Hand-over after today's visit. The customer is a small firm that builds walking aids to order, each for one named patient or clinic, about 40 a year. They want a powered walking exoskeleton for people whose legs are paralysed by a spinal injury. Strapped in, the wearer rises from a stool, walks on level floors in dry rooms and sits down again, balancing on crutches. A therapist walks behind.

**Wearer**
- Up to 100 kg; take 1000 N on one foot.
- Hip to knee 385 to 415 mm, knee to ankle 405 to 435 mm, pelvis 315 to 340 mm wide. Their technician sets this with ordinary keys.

**Movement and load**
- Hips: 95° forward, 15° back. Knees: 105°.
- Each hip and knee: 52 N m lasting, 140 N m for the seconds of rising, 180°/s in the swing.
- Ankles bear 100 N m when the weight goes over the toes. Toes mustn't drag.
- The supports at thigh and shin each take 1000 N.

**Supply**
- 48 V battery, two hours of walking at 100 W average.

**Safety**
- If power fails at any moment, the wearer mustn't drop.
- The therapist needs a stop within reach that works even if the electronics hang.
- Afterwards one helper must free the legs without power or tools, and then have both hands for the wearer.

**Size**
- Worn, without crutches, at most 700 mm wide, for their doors.
- At most 28 kg with crutches, as two people lift it into a car.

**Crutches**
- The forearm type they already buy, 22 mm tube. The wearer commands each step from the grip. No cable between crutch and body.

**Cost**
- Parts and workshop hours under €18,000 a machine.

Processes and suppliers are ours to choose.

The designer's answer:

## What each joint must give

The wearer stands on the foot plates, so the legs carry torque more than weight. Rising is the worst case for hips and knees, the weight over the toes for the ankle. The drive's 140 N m peak, met by a cuff 140 mm from the joint, is the brief's 1000 N.

| Choice | Taken | What loses, and why |
|---|---|---|
| Drive | Flat motor on the joint axis | Motor along the link with a bevel pair. After the reducer, a 60 mm wheel sees 140 / 0.030 = 4.7 kN at the teeth. Ahead of it, 160 drives a year need another gear pair shimmed. |
| Reduction | Strain wave, 100:1, 70% efficient | Self-locking worm, at best about 50%. Lasting torque falls to 0.75 × 100 × 0.5 = 37.5 N m. |
| Ankle | Sprung, with stops | Driven. Two more motor, gear and bearing sets add 1.7 kg at the feet, and half as many drives again to the cost. |
| Covers | Printed | Moulded. Two tools would serve only 80 covers of each hand a year. |

## Fitting 52 N m beside the leg

One module serves all four driven joints. A 70 × 10 mm frameless motor, a size 25 gear set and one crossed roller bearing share the axis. The driver board lies further down the link, so the body stays flatter than the head.

- **Lasting:** 0.75 N m × 100 × 0.70 = 52.5 N m; the reducer is rated 67.
- **Peak:** 2.1 N m × 100 × 0.70 = 147 N m, limited to 140.
- **Speed:** 180°/s is 30 rpm, so 3000 rpm at the motor, which is rated for 3500.
- **Bearing:** 1000 N on the thigh cuff, 101 mm off the bearing's middle, gives 1000 + 2 × 101 / 0.052 = 4.9 kN against 10.6 kN.
- **Hip hanger:** at its block, 140 N m on 30 × 12 mm, less a screw hole, is about 80 MPa. Its slotted top, which holds the waist belt, I estimate at 110, to be tested.
- **Output screws:** six M5 on 46 mm share 140 / 0.023 = 6.1 kN. By friction at 0.15 that asks 6.8 kN of clamping each; a dowel backs them.

An 8 mm pin in the link above runs in a groove of the bearing cap below. The groove's ends are the stops: hips −20 to 105°, knees 0 to 120°. At peak torque the pin sees 140 / 0.0465 = 3.0 kN.

## Not dropping the wearer

Without current, a spring pushes a solenoid's pin between the six spokes of a star on the rotor. Sixty degrees there is 0.6° at the joint. The star is gripped by two nested disc springs and slips at 1.6 N m, or 160 N m at the joint, which limits the blow on the gear. That holds half the wearer's weight, 500 N, 320 mm off the knee axis. A single 0.9 mm spring would let it slip at 115 N m, 25 short of the peak of rising. The gear's friction helps the brake, so in a fall the joint may take 160 / 0.70 = 229 N m before the star slips. The thigh shell's foot then sees 208 × 229 / 140 = 340 MPa. That is above its yield of 276, so it may stay slightly bent, but a flat section folds only at 1.5 times the yield, 414. The shin band, with an arm of 86 mm, sees 293. Both must become 10 mm thick, which brings them under 220, and their bends 50 mm inside, to stay at five thicknesses.

The stop button, on the left of the back box, drops both motor rails and cuts the supply of gate drivers and brakes. The windings are then shorted and the pins fall, whatever the controllers do.

A lever on each drive's inner face reaches both edges of the link. Thrown by 15°, it draws the pin back, and a ball plunger keeps it there. The helper frees the joints one by one, then has both hands for the wearer.

A forgotten lever would leave its joint without a brake. So before each start, with the pins down, every controller slowly loads its motor to 1.4 N m, one way and then the other. If the rotor passes 120°, or 1.2° at the joint, the controller cuts the motor at once, the start is barred and that joint's red lamp lights. This also finds a star that has come to slip too early. A seated wearer doesn't hide a free rotor: 1.4 × 100 × 0.70 = 98 N m puts 700 N on the cuff, and 1.2° takes only 3 mm of its pad and the flesh.

## An ankle that follows

A steel stirrup turns in the ankle housing between two screw stops, over 0 to 15°. The stops act 11 mm from the axis, so 100 N m is 9.1 kN. The front thrust screw is rated 30 kN. At the rear a hardened plunger passes the load through a 5.5 mm stem: 9100 / 23.8 = 382 MPa, in compression only. Its spring lifts the toe with about 2 N m.

## One frame, several bodies

Thigh and shank bars slide in channelled rails and are screwed at 10 mm steps, 20 mm each way. The side arms have three width settings, 10 mm apart on each side.

The thigh shell is 8 mm thick. At its foot's screw row, 1000 N × 100 mm / (45 × 8² / 6) is 208 MPa; at 6 mm it would be 370, above the yield of 6061-T6.

Mass decides the bars' material. The straight part of one thigh bar, 44 × 214 × 12 mm, weighs 0.3 kg in aluminium and 0.9 kg in steel.

## Making 40 a year

| Pieces | Material | Process and what it asks |
|---|---|---|
| Covers, control box, crutch pods | PA12 | Powder-printed and mostly painted; thin walls, no draft |
| Carriers | 7075 | Milled from plate; 6 mm pockets leave 2 mm floors |
| Gear housings, bearing caps | 7075 | Turned; fits cut from few chuckings |
| Hangers, thigh and shank bars | 7075 | Milled from flat bar, 12 mm thick |
| Output hubs | 42CrMo4 | Turned from heat-treated bar |
| Brake stars | C45 | Laser-cut, hardened |
| Motor housings, rails, hip blocks, ankle housings | 6061 | Turned or milled |
| Thigh shells, shin bands | 6061, 8 mm | Laser-cut, bent to 40 mm inside radius |
| Side arms, heel bands, shin shells | 5052 | Laser-cut, rolled, tumbled |
| Stirrups | S355, 8 mm | Laser-cut, bent, then bored in a jig |
| Foot plates | 7075, 8 mm | Milled; ribbed ahead of the stirrup |
| Pads, belts | Foam, webbing | Cut, sewn |

Motors, gear sets, bearings, solenoids, battery, force sensors, buckles and crutches are bought.

## Leads past moving joints

With a driver in each module, a 6 mm cable is enough for motor supply, logic supply and a CAN pair. One runs from the box to each hip module, and a second from there behind the knee. The second leaves the thigh cover 13 mm nearer the leg than it enters the shank cover, so its ends pass 7 mm apart. Thin leads go on to the ankle sensor and the sole. The crutch buttons report by radio.

## Building and opening it

1. Output hub and bearing go into the gear housing, then carrier, cap, gear and driver board.
2. The motor is built aside with its brake and lowered into the gear.
3. The release finger, encoder and rail follow.
4. Each foot is built, and the ankle closed over its stirrup.
5. Pelvis and box are joined, the legs hung and the cables laid in; then the covers close, and the trunk's pads and belts follow.

Four screws from the leg side open a cover.

## Check against the brief

- **1000 N on one foot:** met at the force sensors, 2000 N each even if one takes it all. Foot plate to be tested.
- **Body sizes:** ranges met. Thigh 380 to 420 mm, shank 400 to 440, 308 to 348 between the hip liners. Ordinary hex keys fit, but the width screws lie under the glued hip liners, and the pads' holes suit only the middle setting. Both must get slots for the heads.
- **Joint ranges:** met, by the stops: hips −20 to 105° for −15 to 95, knees 120° for 105.
- **52 N m lasting:** 52.5 by calculation, with no real margin; it hangs on the gear's 70% and on the motor's heat under the cover, so it is to be tested.
- **140 N m, 180°/s:** 147 N m and 3000 of 3500 rpm by calculation, to be tested: the torque hangs on the gear's 70%, and the motor slows as the battery empties. If its 3500 rpm hold at 48 V, 180°/s needs 41 V, and 13 cells fall below that before they are empty; the winding must be chosen for their lowest voltage. The reducer's peak rating is to be confirmed. Hip and knee of one leg peak together only at low speed, as they share a 15 A fuse.
- **Ankle 100 N m:** to be tested. I estimate up to 220 MPa at a screw hole of the foot plate.
- **Toe lift:** to be tested with a wearer's foot.
- **1000 N on the cuffs:** thigh foot 208 MPa by calculation; both cuffs to be tested.
- **48 V, two hours:** met with a new battery: 46.8 V × 5 Ah = 234 Wh, 2.3 hours at 100 W. Once it has aged below 85% of that, it no longer lasts two hours and must be replaced.
- **Power failure:** met by calculation. At the peak of rising a joint may need 140 N m, and the brake slips only at 1.6 × 100 = 160, a margin of 14%; to be tested with a dummy before anyone walks in the machine. Before release, the reducer's peak rating must be confirmed for the 229 N m that a fall may put on it before the star slips. After a fall the thigh shells and shin bands must be checked for a bend; their change to 10 mm stays open.
- **Stop and release:** met in layout; hand force to be tested, and the brake test with a lever left thrown and a wearer seated. A freed joint still moves stiffly, as its windings stay shorted. The force to bend it must be worked out from the motor's data; if it is too much for one helper, the lever must open the short too. The levers must be set back before the next walk; the brake test bars the start until they are.
- **Width:** met. At the widest setting it is about 600 mm over the covers and 640 over the cable loops.
- **28 kg:** likely, but not shown. The budget is 22 kg; my piece-by-piece estimate is nearer 25. The sum must be closed with both crutches in it, 1.1 kg in bought parts alone, and the first machine weighed.
- **Dry rooms:** met; this allows open vents. Heat to be tested.
- **Crutches:** met, once each crutch has two M4 rivet nuts in its tube, a threaded seat for the button in its grip and a 5 mm hole for the button's leads, from there out through the tube's back. The holes weaken a tube that bears the wearer, so it must pass the strength tests of ISO 11334-1.
- **Cost:** not costed. The shared drive module, sprung ankles and printed covers serve it. Suppliers' quotes and workshop hours must be added up before release.

One trap in service: the encoder board's screws end 1 mm from the windings, so only 5 mm screws may go there.

design.py (build123d, millimetres) builds the pieces and their assembly, and ends with product, the parts list, where each made piece names the folder of its shop programs. Part 1 of 4:

FILE: design.py
"""Powered lower limb walking exoskeleton: four drive modules, two sprung ankles, a pelvis with its control box, two crutches."""

import functools
import math
from collections import defaultdict, namedtuple
from itertools import pairwise

from build123d import *


# ---------------------------------------------------------------- Skeleton and stance
THIGH, SHANK, ANKLE_HEIGHT = 400, 420, 105
HIP_Y = 214  # middle plane to the inner face of a hip carrier
TILT = 2.5  # each leg leans inward from the hip
TRUNK_LEAN, ANKLE_REST = 16, 10
HIP_RANGE, KNEE_RANGE, ANKLE_RANGE = (-20, 105), (0, 120), (0, 15)  # from upright, flexion positive
RIGHT, LEFT = 1, -1
SIDES = {"right": RIGHT, "left": LEFT}
STRIDE = {RIGHT: (-5, 5, ANKLE_REST), LEFT: (14, 19.5, ANKLE_REST)}

# ---------------------------------------------------------------- Drive module
# Its origin is on the joint axis, in the carrier's inner face; z points outward and the link hangs toward -y.
HEAD_R, BODY_R, TAIL_Y, WAIST_BLEND = 55, 46, -259, 90
CARRIER_T, CARRIER_POCKET = 8, 6
CARRIER_POCKETS = [(0, -97, 48, 32), (-35, -140, 14, 44), (35, -140, 14, 44), (0, -184, 60, 34), (0, -242, 48, 58), (0, -291, 40, 15)]  # x, y, width, length
COVER_TOP, COVER_BODY_TOP, COVER_WALL, HEAD_ROUND, BODY_ROUND = 75, 67, 2.5, 26, 32
BADGE_SEAT = (52, 0.8)  # the round recess in the head
COVER_SCREWS = [(x * s, y) for x, y in ((26, -58), (34, -262)) for s in (-1, 1)]
BOSS_D = 10
VENT_Y, VENT_PITCH, VENT_COUNT, VENT_SIZE = -200, 9, 8, (2.5, 12)
FLANK_Z = 22  # height of lamps and vents
LAMP_Y, LAMP_PITCH, LAMP_SCREW_PITCH, LAMP_FACE, LAMP_BAR = -84, 18, 52, (36, 11), (60, 13, 7)
PORT_D, PORT_BORE, FLANK_PORT_Y, TAIL_PORT_ANGLE = 10, 7, -82, 60  # set back from the knee, to leave its cable room in a deep sit
TOP_PORT_Z, FLANK_PORT_Z, TAIL_PORT_Z = 19, 30, 17  # there the cable's two ends pass over each other
PORT_WALL, GROMMET_D, GROMMET_LIP, BUS_D, TIE_Z = 1.5, 14, 2, 6, -6  # grommet 10 x 7 x 1.5 with a cable tie behind it
HIP_LOOP, KNEE_LOOP = (-125, 305, 105), 135  # the leg cable's slack: beside the pelvis, and behind the knee
ANKLE_LOOP = (70, 55)  # the foot's leads bow outward under the cover's tail, as slack for the longest shank
CUFF_Y, CUFF_SCREWS, STRAP_X, STRAP_Y = -140, (32, 40), 37, -194

# Strain wave cup set 25, frameless motor 70 x 10, crossed roller bearing 40 x 65 x 10: catalogue sizes
RATIO = 100
GEAR_OD, GEAR_W, GEAR_PCD, GEAR_N, GEAR_PD, GEAR_CUP = 85, 10, 75, 12, 63.5, 21.8
GEAR_BOSS, GEAR_BOSS_T, GEAR_BORE, GEAR_BOSS_PCD, GEAR_BOSS_N = 40, 5.3, 20, 30, 8
GEAR_HUB, GEAR_HUB_L, GEAR_SHAFT, KEY, KEY_L, KEY_HUB_DEPTH, KEY_SEAT_DEPTH = 25.1, 15.2, 11, 4, 12, 1.8, 2.5
MOTOR_OD, MOTOR_STACK, MOTOR_COIL, MOTOR_ID, MOTOR_GAP, MOTOR_BORE, MOTOR_RIM = 70, 10, 5, 51, 0.6, 40, 2
MOTOR_SLOTS, MOTOR_POLES, ROTOR_L = 18, 20, 14
ROLL_D, ROLL_OD, ROLL_B, ROLL_PITCH, ROLL_ROLLER = 40, 65, 10, 52, 3.8
BALL_D, BALL_OD, BALL_B = 12, 21, 5  # 6801

# Levels and diameters along the joint axis
OUTPUT_Z, ROLL_Z, CUP_Z, WALL_Z, WALL_T, BALL_Z, ROTOR_Z = -16, -8, 5, 42, 1.5, 44, 47.5  # the wall shuts the gear's grease off from the motor
END_CAP_Z, END_CAP_T, END_CAP_TOP = 65.5, 2, 69.5
SPLINE_Z = CUP_Z + GEAR_CUP
GEAR_TOP, BALL_TOP = SPLINE_Z + GEAR_W, BALL_Z + 2 * BALL_B
WAVE_Z = GEAR_TOP - GEAR_HUB_L  # the wave generator's hub points into the cup
STATOR_Z = ROTOR_Z + (ROTOR_L - MOTOR_STACK) / 2
SPIGOT_D, FLANGE_D, HOUSING_TOP, MOTOR_FLANGE_TOP, SKIRT_D, SKIRT_TOP, MOTOR_CASE_D, COIL_ROOM_D = 82, 102, 31, 35, 89, 44.5, 84, 68
STATOR_SEAT, BALL_BOSS, BALL_BOSS_TOP = MOTOR_OD + 0.05, 27, BALL_TOP + 1.5
CAP_D, CAP_Z, SEAL_D, SEAL_OD, SEAL_B, SHOULDER_D = 106, -14.5, 55, 63, 5, 57
CARRIER_PCD, CAP_PCD, MOTOR_PCD, END_CAP_PCD, ENCODER_PCD, LINK_PCD = 93, 74, 95, 76, 51, 46
PILOT_D, DOWEL_D, DOWEL_SEAT, DOWEL_SLIP, DOWEL_SUNK = 20, 4, 3.98, 4.05, 5  # an m6 dowel is pressed into its P7 seat
ROTOR_SEAT, ROTOR_SEAT_Z, SHAFT_TOP = 10, 56.6, 63
ROD_D, ROD_L, ROD_THREAD, ROD_Z, MAGNET_D, MAGNET_H, CUP_FLATS = 3, 68, 14, -3, 6, 2.5, 8
ROD_NUT = (3, 5.5, 2.4)  # it locks the encoder's rod from the hub's hollow
ROD_BUSH, ROD_BUSH_Z = (3.03, 6.03, 4), 54  # ISO 2795 3 x 6 x 4 as fitted: it centres the rod's top in the rotor shaft
HUB_DOWEL, HUB_HOLLOW, HUB_TOP, SPACER_H = (0, LINK_PCD / 2), (16, 1), 9, 3
HUB_FACE = ROLL_Z + ROLL_B - 0.15  # short of the inner ring, which the hub's eight screws, at 1.5 N m, clamp with 15 kN
CABLE_GROOVE = (82, 14, 24)  # diameter, from, to
LEAD_NOTCH = (10, 5)  # the phase leads leave the motor housing here
KEY_Z, KEY_SEAT = 30, 3.97  # P9

# Holding brake. Without current a spring pushes the solenoid's pin between the spokes of a star on the rotor shaft.
# Two nested disc springs grip the star. Their nut is turned up, with the faces greased, until a torque gauge shows the star slipping at 1.6 N m
# (about 1160 N), and is locked there: 160 N m at the joint, above the 140 of rising.
STAR_D, STAR_HUB, STAR_SPOKES, STAR_SPOKE_W, STAR_T, STAR_SHIM = 62, 30, 6, 4, 2, (12, 18, 1)
DISC_SPRING, DISC_SPRING_H = (12.2, 25, 0.7), 1  # DIN 2093 C, each 1.6 high when free
STAR_Z = GEAR_TOP + STAR_SHIM[2]
BRAKE_BOSS, BRAKE_THREAD, BRAKE_PIN_D = (14, 50), 6, 3  # width and reach of the boss
SOLENOID, SOLENOID_NOSE, SOLENOID_NECK = (13, 27), 7, (7.5, 1.5)
BRAKE_NUT, BRAKE_NUT_TRAVEL = (10, 16, 5), 0.5  # M10 x 0.75; how far past its drawn place it can push the wave generator
SHAFT_THREAD, SHAFT_RELIEF = (15.5, 23), (9, 1.5)
PIN_COLLAR, PIN_COLLAR_AT = (10, 1.5), 36.1  # on the pin's tail

# Brake release. A lever on the carrier's inner face reaches both its edges, and turns a finger that draws the pin back by its collar.
# A ball plunger holds it at either end. The freed joint is still damped by its shorted windings.
RELEASE_AT, RELEASE_SWING, RELEASE_PLAY = (16, -69), 15, 0.2
RELEASE_D, RELEASE_COLLAR, RELEASE_FLATS, RELEASE_THREAD = 8, (11, 1.5), 5, (3, 8.5)
LEVER_OUTLINE, LEVER_T = [(-62, -10), (30, -10), (30, 0), (10, 0), (4, 8), (-35, 13), (-37, 0), (-62, 0)], 3
LEVER_STOP_R, LEVER_SLOT, DETENT_R, DETENT_HOLE = 18, 4.4, 32, 2.5
DETENT_D, DETENT_L, DETENT_BALL, DETENT_STROKE = 6, 14, 3.5, 1  # ball plunger M6
FINGER_HUB, FINGER_TINE, FINGER_NOSE, FINGER_T = 13, 3, (-18, -11.25), 2
LEVER_Z, FINGER_Z = -RELEASE_PLAY - LEVER_T, STAR_Z + STAR_T / 2 + 2

# Turned pieces: the lowest z, then (diameter, up to z) for the outside and for the bore
GEAR_HOUSING = (ROLL_Z + 0.1, [(SPIGOT_D - 0.04, CARRIER_T), (FLANGE_D, HOUSING_TOP)],
                [(ROLL_OD, ROLL_Z + ROLL_B), (SHOULDER_D, CUP_Z - 1), (66, SPLINE_Z), (GEAR_OD + 0.02, HOUSING_TOP)])
BEARING_CAP = (CAP_Z, [(CAP_D, -1)], [(SEAL_OD, CAP_Z + SEAL_B), (SHOULDER_D, ROLL_Z), (SPIGOT_D, -1)])
OUTPUT_HUB = (OUTPUT_Z - 2, [(PILOT_D - 0.04, OUTPUT_Z), (SEAL_D, ROLL_Z - 1), (ROLL_D, HUB_FACE), (GEAR_BORE - 0.03, HUB_TOP)], [])
CLAMP_RING = (ROLL_Z + ROLL_B, [(50, CUP_Z - 1), (GEAR_BOSS, CUP_Z)], [(GEAR_BORE + 0.2, CUP_Z)])
MOTOR_HOUSING = (HOUSING_TOP, [(FLANGE_D, SKIRT_TOP), (MOTOR_CASE_D, END_CAP_Z)],
                 [(GEAR_OD + 0.01, GEAR_TOP + 0.4), (83, WALL_Z), (BALL_OD, BALL_TOP), (19, BALL_BOSS_TOP), (COIL_ROOM_D, END_CAP_Z)])
END_CAP = (END_CAP_Z - 2, [(MOTOR_OD, END_CAP_Z), (MOTOR_CASE_D, END_CAP_Z + END_CAP_T), (58, END_CAP_TOP)], [(67, END_CAP_Z), (44, END_CAP_TOP)])
ROTOR_SHAFT = (SHAFT_THREAD[0], [(BRAKE_NUT[0], SHAFT_THREAD[1]), (GEAR_SHAFT - 0.01, GEAR_TOP + BRAKE_NUT_TRAVEL), (BALL_D - 0.05, STAR_Z + STAR_T + DISC_SPRING[2] + DISC_SPRING_H),
                                 (14.8, BALL_Z), (BALL_D, ROTOR_SEAT_Z), (ROTOR_SEAT + 0.04, SHAFT_TOP)], [(4, ROD_BUSH_Z), (6, SHAFT_TOP)])
RELEASE_SPINDLE = (LEVER_Z + RELEASE_PLAY, [(RELEASE_D - 0.05, CARRIER_T), (RELEASE_COLLAR[0], CARRIER_T + RELEASE_COLLAR[1]),
                                            (RELEASE_D - 0.05, FINGER_Z + FINGER_T - RELEASE_PLAY)], [])
ENCODER_RING = (28, 36, 4)  # 16 from the output's magnet, whose field is under 1 mT there
ROTOR_HUB = (ROTOR_Z, [(MOTOR_BORE - 0.03, ROTOR_Z + ROTOR_L), (43, SHAFT_TOP), (ENCODER_RING[0] - 0.05, SHAFT_TOP + 2)],
             [(35, ROTOR_SEAT_Z), (ROTOR_SEAT, SHAFT_TOP), (22, SHAFT_TOP + 2)])
MAGNET_Z = ROD_Z + ROD_L
MAGNET_CUP = (58.6, [(5.2, SHAFT_TOP + 0.6), (10, MAGNET_Z + MAGNET_H)], [(ROD_D + 0.05, MAGNET_Z), (MAGNET_D + 0.1, MAGNET_Z + MAGNET_H)])
SHAFT_GROOVES = [(SHAFT_RELIEF[0], SHAFT_THREAD[1] - SHAFT_RELIEF[1], SHAFT_THREAD[1]), (11.5, BALL_TOP, BALL_TOP + 1.1)]  # the thread's relief; DIN 471 12
SNAP_GROOVE = (21.8, BALL_Z - 1.1, BALL_Z)  # SB 21

# Boards in the module: size, and the places of their plugs
PCB_T, PACK_VOLTS = 1.6, 48
JOINT_BOARD, JOINT_BOARD_Y, JOINT_BOARD_HOLES = (68, 160), -155, (58, 148)
JOINT_PLUGS = {"bus in": (-24, 59), "motor": (0, 58), "encoder": (22, -32), "lamps": (26, -50), "bus out": (-12, -71), "foot": (12, -72), "brake": (-11, 75)}  # the motor's plug stands clear of the brake pin's stroke
THERMAL_PAD, THERMAL_PAD_Y, THERMAL_PAD_T = (56, 32), -135, 3.5  # the board squeezes it by 0.5
ENCODER_D, ENCODER_T, ENCODER_PLUG, PLUG_SLOT = 58, 1, (0, -23.5), (16, 3.5)

# ---------------------------------------------------------------- Links
BAR_W, BAR_T, BAR_TOP, LINK_R, NECK_FILLET = 44, 12, -186, 36, 10
BAR_Z = OUTPUT_Z - BAR_T  # inner face of every bar
LINK_SINK = 6.5
RAIL_Y, RAIL_SIZE, RAIL_LIP, RAIL_SCREWS, RAIL_SINK = -242, (56, 92), 6, (28, 70), 7.5
RAIL_WINDOW, RAIL_WINDOW_X = (13, 50), 13.5
BAR_SCREW_PITCH, INDEX_PITCH, INDEX_COUNT = 40, 10, 9  # 20 of adjustment each way
STOP_R, STOP_D, STOP_L, STOP_SEAT, STOP_GROOVE = 46.5, 8, 20, 7.98, (8.4, 7)  # a pin under the link's neck runs in a groove of the bearing cap
HIP_STOPS, KNEE_STOPS = HIP_RANGE, [-a for a in KNEE_RANGE]  # from straight up, toward the front
HANGER_W, HANGER_TAPER, HANGER_TOP = 30, (44, 85), 298
UPRIGHT_Y, UPRIGHT_T, UPRIGHT_SLOT_W, UPRIGHT_SLOT_PITCH = 197, 8, 5, 13  # the hanger's thinner top carries the waist belt
UPRIGHT_SLOTS = [(207, 252), (257, 290)]  # the bridge between them lies under the belt
SHANK_FLUTE = (95, 16, 66, 4)  # y, width, length, depth

# ---------------------------------------------------------------- Pelvis
ARM_Y, ARM_W, ARM_T, ARM_FRONT, ARM_BEND, ARM_END = 134.5, 75, 8, 65, 72, -206
BLOCK_W, BLOCK_T, BLOCK_ROUND, BLOCK_SCREWS, HANGER_SCREW_PITCH = 56, 30, 8, (42, 48), 44
BLOCK_POCKET = (28, 32, 15)  # behind the hanger
DEPTH_STEPS, WIDTH_STEP, ARM_SCREW_Z, ARM_SCREW_PITCH = 4, 10, (-140, -185), 44
FRAME_X, FRAME_T, FRAME_BAND, FRAME_LEG_W = -120, 8, (196, 84), 22
BOX_SCREWS = [(x, y) for x in (-60, 60) for y in (0, 250)]
CORSET_SCREWS = [(x, 220) for x, y in BOX_SCREWS if y]
BOX_OUTLINE = [(100, -20), (100, 108), (84, 122), (84, 152), (100, 166), (100, 245), (70, 275)]
BOX_ROUND, BOX_WALL, BOX_SPLIT, BOX_DEPTH, BOX_STEP = 12, 2.5, 28, 55, 2
BOX_HALF, BOX_WAIST = BOX_OUTLINE[0][0], BOX_OUTLINE[2][0]
LID_SCREWS = [(x, y) for x in (-85, 85) for y in (-6, 234)]
LID_SCREW_Z, CLAW_Y, CLAW_W, CLAW_SLANT = 22, (4, 33, 62), 13, 8
SOCKET_Y, ROCKER_Y, JACK_Y, BUTTON_Y, FITTING_Z = 137, 192, 42, 205, 15
GAUGE_Y, GAUGE = 152, (12, 20)
GRILLE_Y, GRILLE_PITCH, GRILLE_COUNT, GRILLE_SLOT = 214, 4, 3, (1.5, 11)
BATTERY, BATTERY_Y, BATTERY_PAD_T = (155, 76, 43), 50, 10
BOARD_Z = 9
POWER_BOARD, POWER_BOARD_Y, POWER_BOARD_HOLES = (120, 76), 132, (110, 66)
POWER_PLUGS = {"battery": (0, -28), "charge": (40, -31), "right leg": (50, 2), "left leg": (-50, 2), "main": (0, 31), "stop": (-38, 31), "switch": (38, 31), "gauge": (22, 31)}
MAIN_BOARD, MAIN_BOARD_Y, MAIN_BOARD_HOLES, MAIN_PLUG = (96, 62), 211, (86, 52), (0, -25)

# ---------------------------------------------------------------- Ankle and foot
# A double-action joint: two screws with lock nuts in the housing's top are its stops, and each turn in takes 9 degrees off the range.
# The front one meets the stirrup's shoulder with the flat of a swivelling ball. The rear one stops a plunger, whose spring lifts the toe.
ANKLE_R, ANKLE_TOP, ANKLE_FACE, ANKLE_POCKET, POCKET_TOP, POCKET_PLAY = 26, 58, 7, 16.6, 15.5, 0.7
ANKLE_SCREWS = [(x, y) for x in (-21, 21) for y in (2, 48)]
ANKLE_DOWELS, ANKLE_DOWEL_D, ANKLE_DOWEL_SEAT, ANKLE_DOWEL_SLIP = [(-21, 25), (21, 25)], 5, 4.98, 5.05
PIN_D, PIN_SEAT, PIN_L, PIN_Z = 11.98, 11.93, 32, -24  # 12 f7, pressed into the stirrup
BUSH, LINER, LINER_T = (12.02, 14, 6), (33.2, 28, -4), 4  # ISO 3547 bush as fitted; the liners' width, length and middle
CHANNEL_X, CHANNEL_THREAD, CHANNEL_THREAD_L = 11, 12, 18
LOCK_NUT, LOCK_NUT_SLOT = (0, [(16, 6)], []), (3, 2)  # round, for a forked key: a hexagon can't turn beside the shank bar
SET_SCREW_L, THRUST_SCREW_L, THRUST_BALL = 20, 50, (8.5, 7.2)  # the ball and its flat
PLUNGER_HEAD, PLUNGER_STEM = (10, 8), (5.5, 24)
SPRING_D, SPRING_WIRE, SPRING_COILS, SPRING_FREE = 9.6, 1.9, 9, 32  # 180 to 260 N, 2 N m
SENSOR_CAP = (0, [(28, 2.5), (18, 8)], [])
STIRRUP_T, STIRRUP_NECK, STIRRUP_HEAD, STIRRUP_BASE, STIRRUP_BEND, STIRRUP_FLAT = 8, 32, 14, 58, 18, (-59, -3)
SHOULDER_FROM, SHOULDER_CROWN, HEAD_HOLLOW = 8, 4, 32  # a shoulder's flat begins at a crown, on which the plunger rides
PLUNGER = (0, [PLUNGER_HEAD, (PLUNGER_STEM[0], PLUNGER_HEAD[1] + PLUNGER_STEM[1])], [])
SPRING_SEAT = STIRRUP_HEAD + PLUNGER_HEAD[1] + PLUNGER_STEM[1]  # the rear screw's tip
STIRRUP_Z = OUTPUT_Z + (ANKLE_POCKET + STIRRUP_T) / 2  # its outer face
CHANNEL_Z = STIRRUP_Z - STIRRUP_T / 2
STIRRUP_SCREWS, STIRRUP_SCREWS_Y = (40, 32), -28
LEAD_SLOT, LEAD_HOLE, LEAD_BUSH, LEAD_HOLE_Y = 4, 6, 4.2, -72  # the sensors' leads run through the flange and up the inside of the bend
ANKLE_SWING = (ANKLE_RANGE[1] - ANKLE_RANGE[0]) / 2
FOOT_BLOCK_X, FOOT_BLOCK_Y, FOOT_BLOCK, FOOT_BLOCK_SCREWS, FOOT_BLOCK_POCKET = -11, -65, (58, 40, 14), (48, 26), (40, 28, 12)
FOOT_BLOCK_WAY = (7, 9)  # for the leg lead and its plug
SOLE_BOARD, SOLE_BOARD_Y, SOLE_BOARD_HOLES, SOLE_PLUGS = (37, 20), 3, 29, {"leg": (0, 6.5), "sensors": (0, -6.5)}
GUARD_D, GUARD_SPAN, GUARD_HIGH, GUARD_SLOPE, GUARD_SUNK, GUARD_BEND, GUARD_Z = 3, 30, 18, 16, 5, 4.5, 8
FOOT_R, HEEL_X, TOE_X = 56, -80, 215
TREAD_T, UNDERLAY_T, PLATE_T = 3, 2, 8  # between tread and plate only the force sensors are hard
SOLE_EAR_Y, BLOCK_PAD_T = -91, 15  # the sole reaches out under the foot block
PLATE_POCKET, PLATE_RIM, PLATE_RIB, POCKETS_FROM, POCKET_ROUND = 6, 5, 10, 56, 5.5  # the underside is ribbed ahead of the stirrup
FLANGE_Z = TREAD_T + UNDERLAY_T
PLATE_Z = FLANGE_Z + STIRRUP_T
HEEL_BAND_T, HEEL_BAND_H, HEEL_BAND_X, HEEL_BAND_SCREWS, BAND_SCREW_RISE = 2, 34, 70, (-16, 20, 50), 5  # a screw on each side of the strap's rivet
BAND_HOLES, BAND_HOLE_D = [(x, z) for x in (-5, 7) for z in (24, 31, 38)], 3
CELL_D, CELL_WAY = 20, 5
CELLS = [(x, s * y) for x, y in ((-57, 20), (140, 28)) for s in (-1, 1)]  # force sensors
PIVOT_X, PIVOT_Z, INSTEP_ANGLE, INSTEP_TOP, INSTEP_RADII, INSTEP_T, INSTEP_W = 32, 32, 55, 113, (55, 32), 2, (44, 30)
LADDER, RATCHET_AT, RATCHET_BASE, RATCHET_END = (131, 18), 75, 4, 18  # the ratchet goes 25 each way

# ---------------------------------------------------------------- Cuffs and corset
WEB_T, WEB_GAP, LEG_WEB, BELT_WEB = 1.5, 0.1, 38, 50
Buckle = namedtuple("Buckle", "web width height length socket slot bar wall mouth")
LEG_BUCKLE, BELT_BUCKLE = Buckle(LEG_WEB, 43.5, 8.5, 63, 41, 4, 4, 1.5, 7.5), Buckle(BELT_WEB, 57, 10, 78, 51, 4.6, 5, 1.8, 9)
GLIDE_L, GLIDE_BAR, EYE_LAP = 22, (4, 3), 37
CUFF_T, CUFF_START, CUFF_BEND, THIGH_BEND_X, CUFF_FOOT_W = 8, (25, 0), 48, -23, 56  # for the 1000 N of a drive's peak torque; the bend's inside is five thicknesses
ANCHOR_T, ANCHOR_BAR, ANCHOR_SLOT, ANCHOR_REACH, ANCHOR_HEEL, ANCHOR_RIM = 4, 6, 4, 17.5, 8.5, 5  # reach: from its screw to its bar
BELT_SPACER = (5.3, 10, 5)
CORSET_CLAMP, DRIVER_HOLE = (16, 36, 2), 9
THIGH_CENTRE, THIGH_R, THIGH_SHELL_W, THIGH_PAD_T, THIGH_PAD_W, THIGH_FRONT = (-6, -104), 85, 144, 10, 156, (46, -138, 48)
THIGH_WINDOW, THIGH_WINDOW_ARC, THIGH_WINDOW_ROUND = (28, 60), (20, 75), 8  # beside the shell's spine, and degrees into its curve
SHIN_CENTRES, SHIN_R, SHIN_SHELL_T, SHIN_SHELL_W, SHIN_PAD_T, SHIN_PAD_W = ((-16, -77), (-16, -103)), 52, 2, 124, 8, 156
SHIN_BAND_W, SHIN_BAND_END, SHIN_RIVET_PITCH, SHIN_SLOT, SHIN_SLOT_Y, CALF = 26, -106, 14, (20, 4), 42, (28, -126, 42)
CUFF_END, CUFF_END_L = -35, 20  # heading and length of a shell's inner end
PAD_T, HIP_PAD_T, HIP_LINER_T, SLEEVE_T = 20, 15, 5, 6
SACRAL_SPAN, HIP_PAD_W, LUMBAR_SPAN, WING_TOP = (-20, 72), 110, (200, 320), 288
WAIST_BELT_Z, BELLY_X, TETHER_END = 230, 108, 50

# ---------------------------------------------------------------- Crutch
CRUTCH_TIP, CRUTCH_LEAN, CRUTCH_SPLAY = (570, 620), 12, 17.5
TUBE_D, INNER_TUBE_D = 22, 19
TIP_H, COLLAR_Z, GRIP_Z, CRUTCH_BEND_Z, CRUTCH_BEND, FOREARM = 58, 390, 960, 1030, 13, (120, 225, 275)
GRIP_D, GRIP_SPAN, ARM_CUFF = 32, (18, 122), (50, 4, 30)
POD_Z, POD_L, POD_W, POD_FRONT, POD_FLOOR, POD_SPLIT, POD_BACK, POD_WALL = 952, 130, 36, 15, -14, -30, -46, 2
POD_SCREW_PITCH, POD_LID_PITCH, POD_BOARD_X, CRUTCH_CELL = 92, 116, -19, (20, 30, 6)
CRUTCH_BOARD, CRUTCH_BOARD_HOLES, CRUTCH_PLUGS = (28, 78), (20, 70), {"cell": (-6, -24), "button": (6, -24), "charge": (10.4, -8)}

# ---------------------------------------------------------------- Fasteners
PITCH = {2.5: 0.45, 3: 0.5, 4: 0.7, 5: 0.8, 6: 1, 10: 0.75, 12: 1.75}
TAP_DRILL = {2.5: 2.05, 3: 2.5, 4: 3.3, 5: 4.2, 6: 5, 12: 10.2}
CLEAR = {2.5: 2.9, 3: 3.4, 4: 4.5, 5: 5.5, 6: 6.6}
CAP_HEAD = {2.5: 4.5, 3: 5.5, 4: 7, 5: 8.5, 6: 10}
COUNTERBORE = {4: 7.5, 5: 9.5, 6: 11}
BUTTON_HEAD = {2.5: (4.7, 1.4), 3: (5.7, 1.65), 4: (7.6, 2.2), 5: (9.5, 2.75), 6: (10.5, 3.3)}
COUNTERSUNK_HEAD, INSERT_L, PILOT = 2.24, {3: 4, 4: 6}, {2.2: 1.7, 2.9: 2.3}
WASHER_M3, WASHER_M6 = (3.2, 7, 0.5), (6.4, 12, 1.6)
RIVET_HOLE = 4.2
EDGE = 0.4  # lead-in on turned edges
UP, DOWN = (Align.CENTER, Align.CENTER, Align.MIN), (Align.CENTER, Align.CENTER, Align.MAX)
HERE, OVER = Location(), Rot(180, 0, 0)


# ================================================================ Drawing aids
def sin(degrees):
    return math.sin(math.radians(degrees))


def cos(degrees):
    return math.cos(math.radians(degrees))


def circle(pcd, count, start=0):
    return [(pcd / 2 * cos(start + 360 * k / count), pcd / 2 * sin(start + 360 * k / count)) for k in range(count)]


def grid(pitches, x=0, y=0):
    return [(x + i * pitches[0] / 2, y + j * pitches[1] / 2) for i in (-1, 1) for j in (-1, 1)]


def at(points, z, turn=HERE):
    return [Pos(x, y, z) * turn for x, y in points]


def bore(points, d, z0, z1):
    """Round holes along z, from z0 to z1."""
    with Locations(*[(x, y, (z0 + z1) / 2) for x, y in points]):
        Cylinder(d / 2, abs(z1 - z0), mode=Mode.SUBTRACT)


def post(points, d, z0, z1):
    with Locations(*[(x, y, (z0 + z1) / 2) for x, y in points]):
        Cylinder(d / 2, abs(z1 - z0))


def seat(points, d, z0, z1):
    """A fitting bore with a lead-in at z0."""
    bore(points, d, z0, z1)
    with Locations(*at(points, z0, HERE if z1 < z0 else OVER)):
        Cone(d / 2 - EDGE, d / 2 + EDGE, 2 * EDGE, align=DOWN, mode=Mode.SUBTRACT)


def blind_thread(points, d, z0, z1):
    """A thread from the face at z0 to z1, drilled three pitches deeper."""
    bore(points, d, z0, z1)
    bore(points, TAP_DRILL[d], z0, z1 + math.copysign(3 * PITCH[d], z1 - z0))


def countersink(points, d, z):
    with Locations(*[(x, y, z) for x, y in points]):
        Cone(d / 2, COUNTERSUNK_HEAD * d / 2, (COUNTERSUNK_HEAD - 1) * d / 2, align=DOWN, mode=Mode.SUBTRACT)


def contour(low, steps, outside):
    """(r, z) along a stepped round face, with a lead-in on each edge that stands out."""
    way = 1 if outside else -1
    points = []
    for k, (d, top) in enumerate(steps):
        bottom = steps[k - 1][1] if k else low
        first = k == 0 or way * (d - steps[k - 1][0]) > 0
        last = k == len(steps) - 1 or way * (d - steps[k + 1][0]) > 0
        edge = min(EDGE, (top - bottom) / 4)
        rise = way * (d - steps[k - 1][0]) / 2 if k and first else math.inf
        if rise < 1.5 * EDGE:  # so low a step is all lead-in
            points.append((d / 2, bottom + rise))
        else:
            points += [(d / 2 - way * edge, bottom), (d / 2, bottom + edge)] if first else [(d / 2, bottom)]
        points += [(d / 2, top - edge), (d / 2 - way * edge, top)] if last else [(d / 2, top)]
    return points


def section(points):
    with BuildSketch(Plane.XZ) as sketch:
        with BuildLine():
            Polyline(*points, close=True)
        make_face()
    return sketch.sketch


def half_section(turned):
    low, outside, inside = turned
    back = contour(low, inside, False) if inside else [(0, low), (0, outside[-1][1])]
    return section(contour(low, outside, True) + back[::-1])


def ring_section(inner_d, outer_d, z0, z1):
    return section([(inner_d / 2, z0), (outer_d / 2, z0), (outer_d / 2, z1), (inner_d / 2, z1)])


def tangent(a, b):
    """The straight from wheel a to wheel b, each (x, y, r) with r positive for a left turn: start, heading, length."""
    dx, dy, dr = b[0] - a[0], b[1] - a[1], b[2] - a[2]
    heading = math.degrees(math.atan2(dy, dx) - math.asin(dr / math.hypot(dx, dy)))
    return leave(a, heading, 0), heading, math.sqrt(dx * dx + dy * dy - dr * dr)


def leave(wheel, heading, length):
    """The point that lies length along the tangent which leaves the wheel at that heading."""
    x, y, r = wheel
    return x + r * sin(heading) + length * cos(heading), y - r * cos(heading) + length * sin(heading)


def beside(origin, heading, ahead, left):
    return origin[0] + ahead * cos(heading) - left * sin(heading), origin[1] + ahead * sin(heading) + left * cos(heading)


class Strip:
    """A blank that is folded square to its length. Its back runs in the XY plane from start round the wheels to end,
    its thickness lies to the left of that way, and the blank's y is the piece's -z."""

    def __init__(self, thickness, start, wheels, end):
        self.thickness, self.wheels = thickness, wheels
        self.runs = [tangent(a, b) for a, b in pairwise([(*start, 0), *wheels, (*end, 0)])]
        self.stations, self.bends = [0], []
        for (_, _, r), (_, before, length), (_, after, _) in zip(wheels, self.runs, self.runs[1:]):
            angle = (after - before) % 360 if r > 0 else -((before - after) % 360)
            inner = r - thickness if r > 0 else -r
            k = 0.38 if inner <= thickness else 0.43 if inner <= 3 * thickness else 0.5
            allowance = math.radians(abs(angle)) * (inner + k * thickness)
            self.bends.append({"at": self.stations[-1] + length + allowance / 2, "angle": angle, "radius": inner, "k": k})
            self.stations.append(self.stations[-1] + length + allowance)
        self.length = self.stations[-1] + self.runs[-1][2]

    def plane(self, run):
        """Where the blank lies along that straight."""
        (x, y), heading, _ = self.runs[run]
        back = self.stations[run]
        return Plane((x - back * cos(heading), y - back * sin(heading), 0), x_dir=(cos(heading), sin(heading), 0), z_dir=(-sin(heading), cos(heading), 0))

    def blank(self, steps, corner, holes=()):
        """steps: (up to this station, width) or (station, lower edge, upper edge); None is the far end. holes: (station, y, d)."""
        rows = [(s or self.length, *(w if len(w) == 2 else (-w[0] / 2, w[0] / 2))) for s, *w in steps]
        with BuildSketch() as sketch:
            for start, (end, low, high) in zip([0, *(r[0] for r in rows)], rows):
                with Locations((start, low)):
                    Rectangle(end - start, high - low, align=Align.MIN)
            fillet(sketch.vertices(), corner)
            for station, y, d in holes:
                with Locations((station, y)):
                    Circle(d / 2, mode=Mode.SUBTRACT)
        return sketch.sketch

    def fold(self, blank):
        def between(a, b):
            with BuildSketch() as sketch:
                add(blank)
                with Locations(((a + b) / 2, 0)):
                    Rectangle(b - a, 1000, mode=Mode.INTERSECT)
            return sketch.sketch

        with BuildPart() as part:
            for run, (station, (_, _, length)) in enumerate(zip(self.stations, self.runs)):
                plane = self.plane(run)
                extrude(plane * between(station, station + length), self.thickness, dir=plane.z_dir)
                if run < len(self.bends):
                    bend, (x, y, r) = self.bends[run], self.wheels[run]
                    box = between(bend["at"] - 0.1, bend["at"] + 0.1).bounding_box()
                    corners = [(station + length, w, t) for w, t in ((box.min.Y, 0), (box.max.Y, 0), (box.max.Y, self.thickness), (box.min.Y, self.thickness))]
                    across = Face(Wire.make_polygon([plane.from_local_coords(c) for c in corners]))
                    revolve(across, Axis((x, y, 0), (0, 0, math.copysign(1, r))), abs(bend["angle"]))
        return part.part


def eye(bar, heading, lap):
    """Webbing that comes round a bar, lies back on itself as far as lap along heading, and is bar-tacked there: its tip, and the wheel at the eye's neck."""
    origin, fold = leave(bar, heading, 0), 2 * WEB_T + WEB_GAP
    return beside(origin, heading, lap, fold), (*beside(origin, heading, math.copysign(2.5 * bar[2], lap), fold + 3), -3)


class Belt:
    """A strap from start round the wheels, and a tab round the wheels of rest, joined by a buckle that lies ahead on the straight between them.
    The strap runs unsewn through the plug's ladder lock and is pulled tight by its tail; the tab is sewn to the socket.
    A start or end that is a wheel is an anchor's bar. tail(heading, point of the lock's mouth) gives the tail's wheels and tip."""

    def __init__(self, buckle, start, wheels, rest, end, ahead, tail):
        origin, heading, length = tangent(wheels[-1], [*rest, end][0])
        ahead = (length - buckle.length) / 2 if ahead is None else ahead
        r = buckle.bar / 2
        tight, middle = r + WEB_GAP + WEB_T, -r - WEB_T - 2 * WEB_GAP

        def spot(u, left):
            return beside(origin, heading, ahead + u, left)

        self.buckle = Pos(spot(buckle.length - buckle.socket, middle - buckle.height / 2)) * Rot(0, 0, heading + 180) * Rot(90, 0, 0)
        loose = (r - middle + WEB_GAP) / 2
        lock = [(*spot(3 * r + buckle.slot, -loose), -loose), (*spot(r, middle), tight)]
        if len(start) == 3:
            start, *wheels = *eye(start, tangent(start, wheels[0])[1], EYE_LAP), start, *wheels
        *curls, tip = tail(heading + 180, spot(r, -WEB_GAP))
        self.strap = Strip(WEB_T, start, [*wheels, *lock, *curls], tip)

        bar = (*spot(buckle.length - r, middle), tight)
        _, heading, length = tangent(bar, [*rest, end][0])
        lap = EYE_LAP if rest else length / 2 - 1
        tip, neck = eye(bar, heading, lap)
        if len(end) == 3:
            *rest, end = *rest, end, *reversed(eye(end, tangent([bar, *rest][-1], end)[1], -lap))
        self.tab = Strip(WEB_T, tip, [neck, bar, *rest], end)


# ================================================================ Drive module
CUFF_HOLES, STRAP_HOLES = grid(CUFF_SCREWS, y=CUFF_Y), [(s * STRAP_X, STRAP_Y) for s in (-1, 1)]
SPLINE_SCREWS = circle(GEAR_PCD, GEAR_N, 180 / GEAR_N)  # the brake's pin passes between two heads
CUP_DOWELS = circle(GEAR_BOSS_PCD, 4, 180 / GEAR_BOSS_N)  # they carry the torque from the flexspline into the hub
CLOCK_DOWEL = circle(CARRIER_PCD, 1, -67.5)  # gear housing, carrier and bearing cap go together in one position only
LEVER_STOP, DETENT_AT = ((RELEASE_AT[0] - r, RELEASE_AT[1]) for r in (LEVER_STOP_R, DETENT_R))
BRAKE_PLACE = Location(Plane((0, -BRAKE_BOSS[1], STAR_Z + STAR_T / 2), x_dir=(1, 0, 0), z_dir=(0, -1, 0)))


def cover_skin(wall):
    """The cover's outside, or with a wall its room: a domed head that flows into a rounded body."""
    floor = CARRIER_T - wall
    with BuildPart() as head:
        post([(0, 0)], 2 * (HEAD_R - wall), floor, COVER_TOP - wall)
        fillet(head.edges().group_by(Axis.Z)[-1], HEAD_ROUND - wall)
    with BuildPart() as skin:
        with BuildSketch(Plane.XY.offset(floor)):
            Rectangle(2 * (BODY_R - wall), -TAIL_Y, align=(Align.CENTER, Align.MAX))
            with Locations((0, TAIL_Y)):
                Circle(BODY_R - wall)
        extrude(amount=COVER_BODY_TOP - wall - floor)
        fillet([e for e in skin.edges().group_by(Axis.Z)[-1] if e.center().Y < -1], BODY_ROUND - wall)
        add(head.part)
        if not wall:
            fillet([e for e in skin.edges(Select.NEW) if e.center().Z > floor + 1], WAIST_BLEND)
    return skin.part


TOP, FLANK, TAIL = range(3)


def port_places(side):
    """The three cable ports on a cover's skin, z outward and y toward the rim: top, rear flank, tail."""
    ports = [(0, TOP_PORT_Z, HEAD_R, (0, 1)), (FLANK_PORT_Y, FLANK_PORT_Z, BODY_R, (-side, 0)),
             (TAIL_Y, TAIL_PORT_Z, BODY_R, (-side * sin(TAIL_PORT_ANGLE), -cos(TAIL_PORT_ANGLE)))]
    return [Location(Plane((r * a, y + r * b, z), x_dir=(b, -a, 0), z_dir=(a, b, 0))) for y, z, r, (a, b) in ports]


def lamp_place(side):
    return Location(Plane((side * BODY_R, LAMP_Y, FLANK_Z), x_dir=(0, 1, 0), z_dir=(side, 0, 0)))


@functools.cache
def make_right_cover():
    outside, room = cover_skin(0), cover_skin(COVER_WALL)
    thinner = cover_skin(PORT_WALL)
    with BuildPart() as hollow:
        with Locations(*port_places(RIGHT)):  # seats for the grommets
            Cylinder(GROMMET_D / 2 + 1, 4 * COVER_WALL)
        add(thinner, mode=Mode.INTERSECT)
        add(room)
        bore(COVER_SCREWS, BOSS_D, 0, COVER_TOP)
    with BuildPart() as cover:
        add(outside)
        add(hollow.part, mode=Mode.SUBTRACT)
        bore(COVER_SCREWS, 5, CARRIER_T, CARRIER_T + INSERT_L[4] + 3)
        bore([(0, 0)], BADGE_SEAT[0], COVER_TOP - BADGE_SEAT[1], COVER_TOP)
        with BuildSketch(Plane.YZ):
            with Locations((VENT_Y, FLANK_Z)):
                with GridLocations(VENT_PITCH, 0, VENT_COUNT, 1):
                    SlotOverall(VENT_SIZE[1], VENT_SIZE[0], rotation=90)
        extrude(amount=HEAD_R, both=True, mode=Mode.SUBTRACT)
        with Locations(*port_places(RIGHT)):
            Cylinder(PORT_D / 2, 4 * COVER_WALL, mode=Mode.SUBTRACT)
        with Locations(*(port_places(RIGHT)[k] for k in (TOP, TAIL))):  # here a cable is laid in with its plugs on; at the flank it is threaded first
            Box(PORT_BORE, TOP_PORT_Z, 4 * COVER_WALL, align=(Align.CENTER, Align.MIN, Align.CENTER), mode=Mode.SUBTRACT)
        with Locations(lamp_place(RIGHT)):
            Box(LAMP_FACE[0] + 0.4, LAMP_FACE[1] + 0.4, 3 * COVER_WALL, mode=Mode.SUBTRACT)
            with GridLocations(LAMP_SCREW_PITCH, 0, 2, 1):
                Cylinder(1.6, 3 * COVER_WALL, mode=Mode.SUBTRACT)
    return cover.part


def make_left_cover():
    with BuildPart() as cover:
        add(mirror(make_right_cover(), Plane.YZ, mode=Mode.PRIVATE))
    return cover.part


def make_lamp_holder():
    back = -COVER_WALL - LAMP_BAR[2]
    with BuildPart() as holder:
        with Locations((0, 0, -COVER_WALL)):
            Box(*LAMP_BAR, align=DOWN)
            Box(*LAMP_FACE, COVER_WALL + 0.5, align=UP)
        lamps = [(s * LAMP_PITCH / 2, 0) for s in (-1, 1)]
        bore(lamps, 5.1, back, 1)
        bore(lamps, 6.2, back, -5)
        bore([(s * LAMP_SCREW_PITCH / 2, 0) for s in (-1, 1)], PILOT[2.9], back, 0)
    return holder.part


def make_carrier():
    with BuildPart() as carrier:
        with BuildSketch() as outline:
            Circle(HEAD_R)
            Rectangle(2 * BODY_R, -TAIL_Y, align=(Align.CENTER, Align.MAX))
            with Locations((0, TAIL_Y)):
                Circle(BODY_R)
            fillet(outline.vertices().filter_by_position(Axis.Y, -HEAD_R, -1), WAIST_BLEND)
        extrude(amount=CARRIER_T)
        seat([(0, 0)], SPIGOT_D, CARRIER_T, 0)
        with BuildSketch(Plane.XY.offset(CARRIER_T)):
            for x, y, width, length in CARRIER_POCKETS:
                with Locations((x, y)):
                    RectangleRounded(width, length, 6.5)
        extrude(amount=-CARRIER_POCKET, mode=Mode.SUBTRACT)
        bore(circle(CARRIER_PCD, 8) + COVER_SCREWS, CLEAR[4], 0, CARRIER_T)
        bore(circle(CARRIER_PCD, 8), COUNTERBORE[4], 0, 4)
        bore([*CLOCK_DOWEL, LEVER_STOP], DOWEL_SEAT, 0, CARRIER_T)
        bore([RELEASE_AT], RELEASE_D, 0, CARRIER_T)
        bore([DETENT_AT], DETENT_D, 0, CARRIER_T)
        bore(CUFF_HOLES + STRAP_HOLES + grid(RAIL_SCREWS, y=RAIL_Y), 5, 0, CARRIER_T)
        bore(grid(JOINT_BOARD_HOLES, y=JOINT_BOARD_Y), 3, 0, CARRIER_T)
    return carrier.part


def make_gear_housing():
    low = GEAR_HOUSING[0]
    with BuildPart() as housing:
        revolve(half_section(GEAR_HOUSING), Axis.Z)
        revolve(ring_section(CABLE_GROOVE[0], FLANGE_D + 1, *CABLE_GROOVE[1:]), Axis.Z, mode=Mode.SUBTRACT)
        blind_thread(circle(CAP_PCD, 8), 4, low, low + 9)
        blind_thread(SPLINE_SCREWS, 4, SPLINE_Z, SPLINE_Z - 11)
        bore(circle(CARRIER_PCD, 8), 4, CARRIER_T, CABLE_GROOVE[1])
        bore(CLOCK_DOWEL, DOWEL_SLIP, CARRIER_T, CABLE_GROOVE[1])
        bore(circle(MOTOR_PCD, 6), 3, CABLE_GROOVE[2], HOUSING_TOP)
    return housing.part


def bearing_cap(side, stops):
    """Each joint has its own cap: the ends of its one groove are that joint's stops."""
    (width, depth), (first, last) = STOP_GROOVE, sorted(90 - side * a for a in stops)
    play = math.degrees((width - STOP_D) / 2 / STOP_R)
    with BuildPart() as cap:
        revolve(half_section(BEARING_CAP), Axis.Z)
        bore(circle(CAP_PCD, 8), CLEAR[4], CAP_Z, ROLL_Z)
        bore(circle(CAP_PCD, 8), COUNTERBORE[4], CAP_Z, CAP_Z + 4.2)
        bore(CLOCK_DOWEL, DOWEL_SLIP, CAP_Z, 0)
        with BuildSketch(Plane.XY.offset(CAP_Z)):
            with BuildLine(mode=Mode.PRIVATE):
                path = CenterArc((0, 0), STOP_R, first + play, last - first - 2 * play)
            SlotArc(path, width)
        extrude(amount=depth, mode=Mode.SUBTRACT)
    return cap.part


def make_right_hip_cap():
    return bearing_cap(RIGHT, HIP_STOPS)


def make_left_hip_cap():
    return bearing_cap(LEFT, HIP_STOPS)


def make_right_knee_cap():
    return bearing_cap(RIGHT, KNEE_STOPS)


def make_left_knee_cap():
    return bearing_cap(LEFT, KNEE_STOPS)


def make_output_hub():
    with BuildPart() as hub:
        revolve(half_section(OUTPUT_HUB), Axis.Z)
        bore(circle(LINK_PCD, 6), 5, OUTPUT_Z, ROLL_Z - 1)
        bore([HUB_DOWEL], DOWEL_SEAT, OUTPUT_Z, ROLL_Z - 1)
        blind_thread(circle(GEAR_BOSS_PCD, GEAR_BOSS_N), 4, HUB_FACE, HUB_FACE - 7)
        bore(CUP_DOWELS, DOWEL_SEAT, HUB_FACE - DOWEL_SUNK - 1, HUB_FACE)
        bore([(0, 0)], ROD_D, HUB_HOLLOW[1], HUB_TOP)
        bore([(0, 0)], *HUB_HOLLOW, OUTPUT_HUB[0])
    return hub.part


def make_clamp_ring():
    with BuildPart() as ring:
        revolve(half_section(CLAMP_RING), Axis.Z)
        bore(circle(GEAR_BOSS_PCD, GEAR_BOSS_N), CLEAR[4], 0, CUP_Z)
        bore(CUP_DOWELS, DOWEL_SLIP, 0, CUP_Z)
    return ring.part


def make_washer_ring():
    with BuildPart() as ring:
        revolve(ring_section(GEAR_BORE, GEAR_BOSS, 0, 2), Axis.Z)
        bore(circle(GEAR_BOSS_PCD, GEAR_BOSS_N), CLEAR[4], 0, 2)
    return ring.part


def make_motor_housing():
    """It sits on the circular spline and carries the rotor's bearings in its wall."""
    with BuildPart() as housing:
        revolve(half_section(MOTOR_HOUSING), Axis.Z)
        revolve(ring_section(BALL_OD - 1, *SNAP_GROOVE), Axis.Z, mode=Mode.SUBTRACT)
        revolve(ring_section(BALL_BOSS, COIL_ROOM_D, WALL_Z + WALL_T, END_CAP_Z), Axis.Z, mode=Mode.SUBTRACT)
        bore([(0, 0)], STATOR_SEAT, BALL_BOSS_TOP, END_CAP_Z)
        revolve(ring_section(COIL_ROOM_D - 1, STATOR_SEAT, STATOR_Z, END_CAP_Z), Axis.Z, mode=Mode.SUBTRACT)
        seat([(0, 0)], STATOR_SEAT, END_CAP_Z, END_CAP_Z - 2)
        with BuildSketch(Plane.XY.offset(MOTOR_FLANGE_TOP)) as skirt:
            Circle(SKIRT_D / 2)
            Rectangle(*BRAKE_BOSS, align=(Align.CENTER, Align.MAX))
            fillet(skirt.vertices().filter_by_position(Axis.Y, -SKIRT_D / 2, -1), 5.5)
            kept = skirt.sketch_local
            Circle(FLANGE_D, mode=Mode.REPLACE)
            add(kept, mode=Mode.SUBTRACT)
        extrude(amount=SKIRT_TOP - MOTOR_FLANGE_TOP, mode=Mode.SUBTRACT)
        with Locations(BRAKE_PLACE):
            Cylinder(BRAKE_THREAD / 2, 12, align=DOWN, mode=Mode.SUBTRACT)
        bore(circle(MOTOR_PCD, 6), CLEAR[3], HOUSING_TOP, MOTOR_FLANGE_TOP)
        blind_thread(circle(END_CAP_PCD, 6), 3, END_CAP_Z, END_CAP_Z - 7)
        with Locations((0, -MOTOR_CASE_D / 2, END_CAP_Z)):
            Box(LEAD_NOTCH[0], 20, LEAD_NOTCH[1], align=DOWN, mode=Mode.SUBTRACT)
    return housing.part

def make_motor_end_cap():
    """The seat of the encoder board, with a slot for its plug."""
    with BuildPart() as cap:
        revolve(half_section(END_CAP), Axis.Z)
        bore(circle(END_CAP_PCD, 6), CLEAR[3], END_CAP_Z, END_CAP_TOP)
        countersink(circle(END_CAP_PCD, 6), 3, END_CAP_Z + END_CAP_T)
        bore(circle(ENCODER_PCD, 3, 90), 2.5, END_CAP_Z, END_CAP_TOP)
        with Locations((0, 0, END_CAP_TOP)):
            Box(PLUG_SLOT[0], MOTOR_CASE_D, PLUG_SLOT[1], align=(Align.CENTER, Align.MAX, Align.MAX), mode=Mode.SUBTRACT)
    return cap.part


def make_rotor_shaft():
    with BuildPart() as shaft:
        revolve(half_section(ROTOR_SHAFT), Axis.Z)
        for d, z0, z1 in SHAFT_GROOVES:
            revolve(ring_section(d, d + 1, z0, z1), Axis.Z, mode=Mode.SUBTRACT)
        with BuildSketch(Plane.XZ.offset(KEY_SEAT_DEPTH - GEAR_SHAFT / 2)):  # DIN 6885 seat
            with Locations((0, KEY_Z)):
                SlotOverall(KEY_L, KEY_SEAT, rotation=90)
        extrude(amount=-2 * KEY, mode=Mode.SUBTRACT)
    return shaft.part


def make_rotor_hub():
    with BuildPart() as hub:
        revolve(half_section(ROTOR_HUB), Axis.Z)
    return hub.part


def make_brake_star():
    with BuildPart() as star:
        with BuildSketch() as outline:
            Circle(STAR_HUB / 2)
            with PolarLocations(STAR_D / 3, STAR_SPOKES, 180 / STAR_SPOKES):
                SlotOverall(STAR_D / 3, STAR_SPOKE_W)
            fillet([v for v in outline.vertices() if math.hypot(v.X, v.Y) < STAR_HUB / 2 + 1 and abs(v.Y) > 1], 3)
            Circle(BALL_D / 2 + 0.1, mode=Mode.SUBTRACT)
        extrude(amount=STAR_T)
    return star.part


def make_release_spindle():
    """The lever and the finger sit on its flats, each clamped by a screw."""
    low, high = RELEASE_SPINDLE[0], RELEASE_SPINDLE[1][-1][1]
    d, depth = RELEASE_THREAD
    with BuildPart() as spindle:
        revolve(half_section(RELEASE_SPINDLE), Axis.Z)
        with Locations((0, 0, LEVER_Z), (0, 0, FINGER_Z)):
            with GridLocations(0, RELEASE_FLATS + RELEASE_D, 1, 2):
                Box(2 * RELEASE_D, RELEASE_D, LEVER_T, align=UP, mode=Mode.SUBTRACT)
        blind_thread([(0, 0)], d, low, low + depth)
        blind_thread([(0, 0)], d, high, high - depth)
    return spindle.part


def spindle_hole():
    with BuildSketch() as hole:
        Circle(RELEASE_D / 2 + 0.1)
        Rectangle(2 * RELEASE_D, RELEASE_FLATS + 0.15, mode=Mode.INTERSECT)
    return hole.sketch


def make_release_lever():
    """The ends of its slot are its stops, and the ball drops into a hole at each."""
    play, hole = math.degrees((LEVER_SLOT - DOWEL_D) / 2 / LEVER_STOP_R), spindle_hole()
    with BuildPart() as lever:
        with BuildSketch() as outline:
            Polygon(*LEVER_OUTLINE, align=None)
            fillet(outline.vertices(), 3)
            add(hole, mode=Mode.SUBTRACT)
            with BuildLine(mode=Mode.PRIVATE):
                path = CenterArc((0, 0), LEVER_STOP_R, 180 - RELEASE_SWING + play, RELEASE_SWING - 2 * play)
            SlotArc(path, LEVER_SLOT, mode=Mode.SUBTRACT)
        extrude(amount=LEVER_T)
        bore([(-DETENT_R * cos(a), DETENT_R * sin(a)) for a in (0, RELEASE_SWING)], DETENT_HOLE, 0, LEVER_T)
    return lever.part


def make_release_finger():
    """At rest its tine lies between the solenoid's back and the collar of the fallen pin."""
    (x, y), r, hole = FINGER_NOSE, FINGER_HUB / 2, spindle_hole()
    with BuildPart() as finger:
        with BuildSketch() as outline:
            Circle(r)
            Rectangle(FINGER_HUB, FINGER_TINE / 2 - y, align=(Align.CENTER, Align.MAX))
            with Locations((x / 2, y)):
                SlotCenterToCenter(-x, FINGER_TINE)
            fillet([v for v in outline.vertices() if abs(v.X + r) < 0.01 and v.Y < -r], 2)
            fillet([v for v in outline.vertices() if v.X > r - 0.01 and v.Y < -r], r)
            add(hole, mode=Mode.SUBTRACT)
        extrude(amount=FINGER_T)
    return finger.part


def make_magnet_cup():
    with BuildPart() as cup:
        revolve(half_section(MAGNET_CUP), Axis.Z)
        with GridLocations(0, CUP_FLATS + 4, 1, 2):  # flats for a spanner: the stem is screwed out before the motor comes off
            Box(12, 4, END_CAP_TOP, align=UP, mode=Mode.SUBTRACT)
    return cup.part


def circuit_board(size, holes, d):
    with BuildPart() as board:
        with BuildSketch():
            RectangleRounded(*size, 3)
        extrude(amount=PCB_T)
        bore(holes, d + 0.2, 0, PCB_T)
    return board.part


def make_joint_board():
    return circuit_board(JOINT_BOARD, grid(JOINT_BOARD_HOLES), 3)


def make_encoder_board():
    with BuildPart() as board:
        Cylinder(ENCODER_D / 2, ENCODER_T, align=UP)
        bore(circle(ENCODER_PCD, 3, 90), 2.7, 0, ENCODER_T)
    return board.part


def flat_pad(size, thickness):
    with BuildPart() as pad:
        with BuildSketch():
            RectangleRounded(*size, 3)
        extrude(amount=thickness)
    return pad.part


def make_thermal_pad():
    return flat_pad(THERMAL_PAD, THERMAL_PAD_T)


# ================================================================ Links
def make_bar_rail():
    with BuildPart() as rail:
        with BuildSketch():
            RectangleRounded(*RAIL_SIZE, 4)
            with GridLocations(2 * RAIL_WINDOW_X, 0, 2, 1):
                RectangleRounded(*RAIL_WINDOW, 5, mode=Mode.SUBTRACT)
        extrude(amount=OUTPUT_Z - RAIL_LIP)
        with Locations((0, 0, OUTPUT_Z)):
            Box(BAR_W + 0.2, 2 * RAIL_SIZE[1], RAIL_LIP, align=DOWN, mode=Mode.SUBTRACT)
        bore(grid(RAIL_SCREWS), CLEAR[5], OUTPUT_Z, 0)
        bore(grid(RAIL_SCREWS), COUNTERBORE[5], OUTPUT_Z, OUTPUT_Z + RAIL_SINK)
        bore([(0, s * BAR_SCREW_PITCH / 2) for s in (-1, 1)], 6, OUTPUT_Z, 0)
    return rail.part


def link_outline(radius, flank, corner):
    """A round head on the joint axis and a neck through the points of its right flank."""
    with BuildSketch(Plane.XY.offset(BAR_Z)) as outline:
        Polygon(*flank, *[(-x, y) for x, y in reversed(flank)], align=None)
        fillet(outline.vertices().group_by(Axis.Y)[-1], corner)
        Circle(radius)
        if radius > flank[0][0]:
            fillet(outline.vertices().filter_by_position(Axis.Y, 1, radius), NECK_FILLET)
    return outline.sketch


def hub_face():
    """What a link needs to sit on an output hub: pilot, dowel, six sunk screws and the stop pin."""
    seat([(0, 0)], PILOT_D, OUTPUT_Z, OUTPUT_Z - 3)
    bore([HUB_DOWEL], DOWEL_D, BAR_Z, OUTPUT_Z)
    bore([(0, STOP_R)], STOP_SEAT, BAR_Z, OUTPUT_Z)
    bore(circle(LINK_PCD, 6), CLEAR[5], BAR_Z, OUTPUT_Z)
    bore(circle(LINK_PCD, 6), COUNTERBORE[5], BAR_Z, BAR_Z + LINK_SINK)


def index_holes(link):
    bore([(0, link + RAIL_Y + INDEX_PITCH * (k - INDEX_COUNT // 2)) for k in range(INDEX_COUNT)], CLEAR[6], BAR_Z, OUTPUT_Z)


HANGER_SCREWS = [(0, ARM_Y + s * HANGER_SCREW_PITCH / 2) for s in (-1, 1)]


def make_hip_hanger():
    flank = [(BAR_W / 2, 0), (BAR_W / 2, HANGER_TAPER[0]), (HANGER_W / 2, HANGER_TAPER[1]), (HANGER_W / 2, HANGER_TOP)]
    with BuildPart() as hanger:
        extrude(link_outline(LINK_R, flank, 5), BAR_T, dir=(0, 0, 1))
        fillet(hanger.edges().filter_by(Axis.Z).filter_by_position(Axis.Y, HANGER_TAPER[1] - 1, HANGER_TAPER[1] + 1), 100)
        hub_face()
        bore(HANGER_SCREWS, CLEAR[6], BAR_Z, OUTPUT_Z)
        bore(HANGER_SCREWS, COUNTERBORE[6], BAR_Z, BAR_Z + LINK_SINK)
        with Locations((0, UPRIGHT_Y, BAR_Z + UPRIGHT_T)):
            Box(BAR_W, HANGER_TOP, BAR_T, align=(Align.CENTER, Align.MIN, Align.MIN), mode=Mode.SUBTRACT)
        with BuildSketch(Plane.XY.offset(BAR_Z)):
            for low, high in UPRIGHT_SLOTS:
                with Locations(*[(s * UPRIGHT_SLOT_PITCH / 2, (low + high) / 2) for s in (-1, 1)]):
                    SlotOverall(high - low, UPRIGHT_SLOT_W, rotation=90)
        extrude(amount=BAR_T, mode=Mode.SUBTRACT)
    return hanger.part


def make_thigh_bar():
    with BuildPart() as bar:
        extrude(link_outline(LINK_R, [(BAR_W / 2, 0), (BAR_W / 2, THIGH + BAR_TOP)], 6), BAR_T, dir=(0, 0, 1))
        hub_face()
        index_holes(THIGH)
    return bar.part


def make_shank_bar():
    y, width, length, depth = SHANK_FLUTE
    flank = [(ANKLE_R, 0), (ANKLE_R, ANKLE_TOP), (BAR_W / 2, ANKLE_TOP + 20), (BAR_W / 2, SHANK + BAR_TOP)]
    with BuildPart() as bar:
        extrude(link_outline(ANKLE_R, flank, 6), BAR_T, dir=(0, 0, 1))
        fillet(bar.edges().filter_by(Axis.Z).filter_by_position(Axis.Y, ANKLE_TOP + 19, ANKLE_TOP + 21), 40)
        with BuildSketch(Plane.XY.offset(OUTPUT_Z)):
            with Locations((0, y)):
                RectangleRounded(width, length, 5)
        extrude(amount=-depth, mode=Mode.SUBTRACT)
        index_holes(SHANK)
        seat([(0, 0)], BUSH[1], OUTPUT_Z, BAR_Z)
        bore(ANKLE_SCREWS, 4, BAR_Z, OUTPUT_Z)
        bore(ANKLE_DOWELS, ANKLE_DOWEL_SEAT, BAR_Z, OUTPUT_Z)
    return bar.part


# ================================================================ Pelvis
def side_frame(side):
    """A hip module's frame in the pelvis, whose origin lies between the hips with x forward."""
    return Location(Plane((0, -side * HIP_Y, 0), x_dir=(side, 0, 0), z_dir=(0, -side, 0))) * Rot(TILT, 0, 0)


def plan(side, y):
    """A strip's plane across a link at height y: its x is forward for that side, its y outward."""
    return Location(Plane((0, y, 0), x_dir=(side, 0, 0), z_dir=(0, -side, 0)))


BOX_FRAME = Location(Plane((FRAME_X - FRAME_T, 0, 0), x_dir=(0, -1, 0), z_dir=(-1, 0, 0)))
ARM_WHEEL = (FRAME_X + ARM_BEND, BAR_Z - ARM_BEND)
SIDE_ARM = Strip(ARM_T, (ARM_FRONT, BAR_Z), [(*ARM_WHEEL, ARM_BEND)], (FRAME_X, ARM_END))
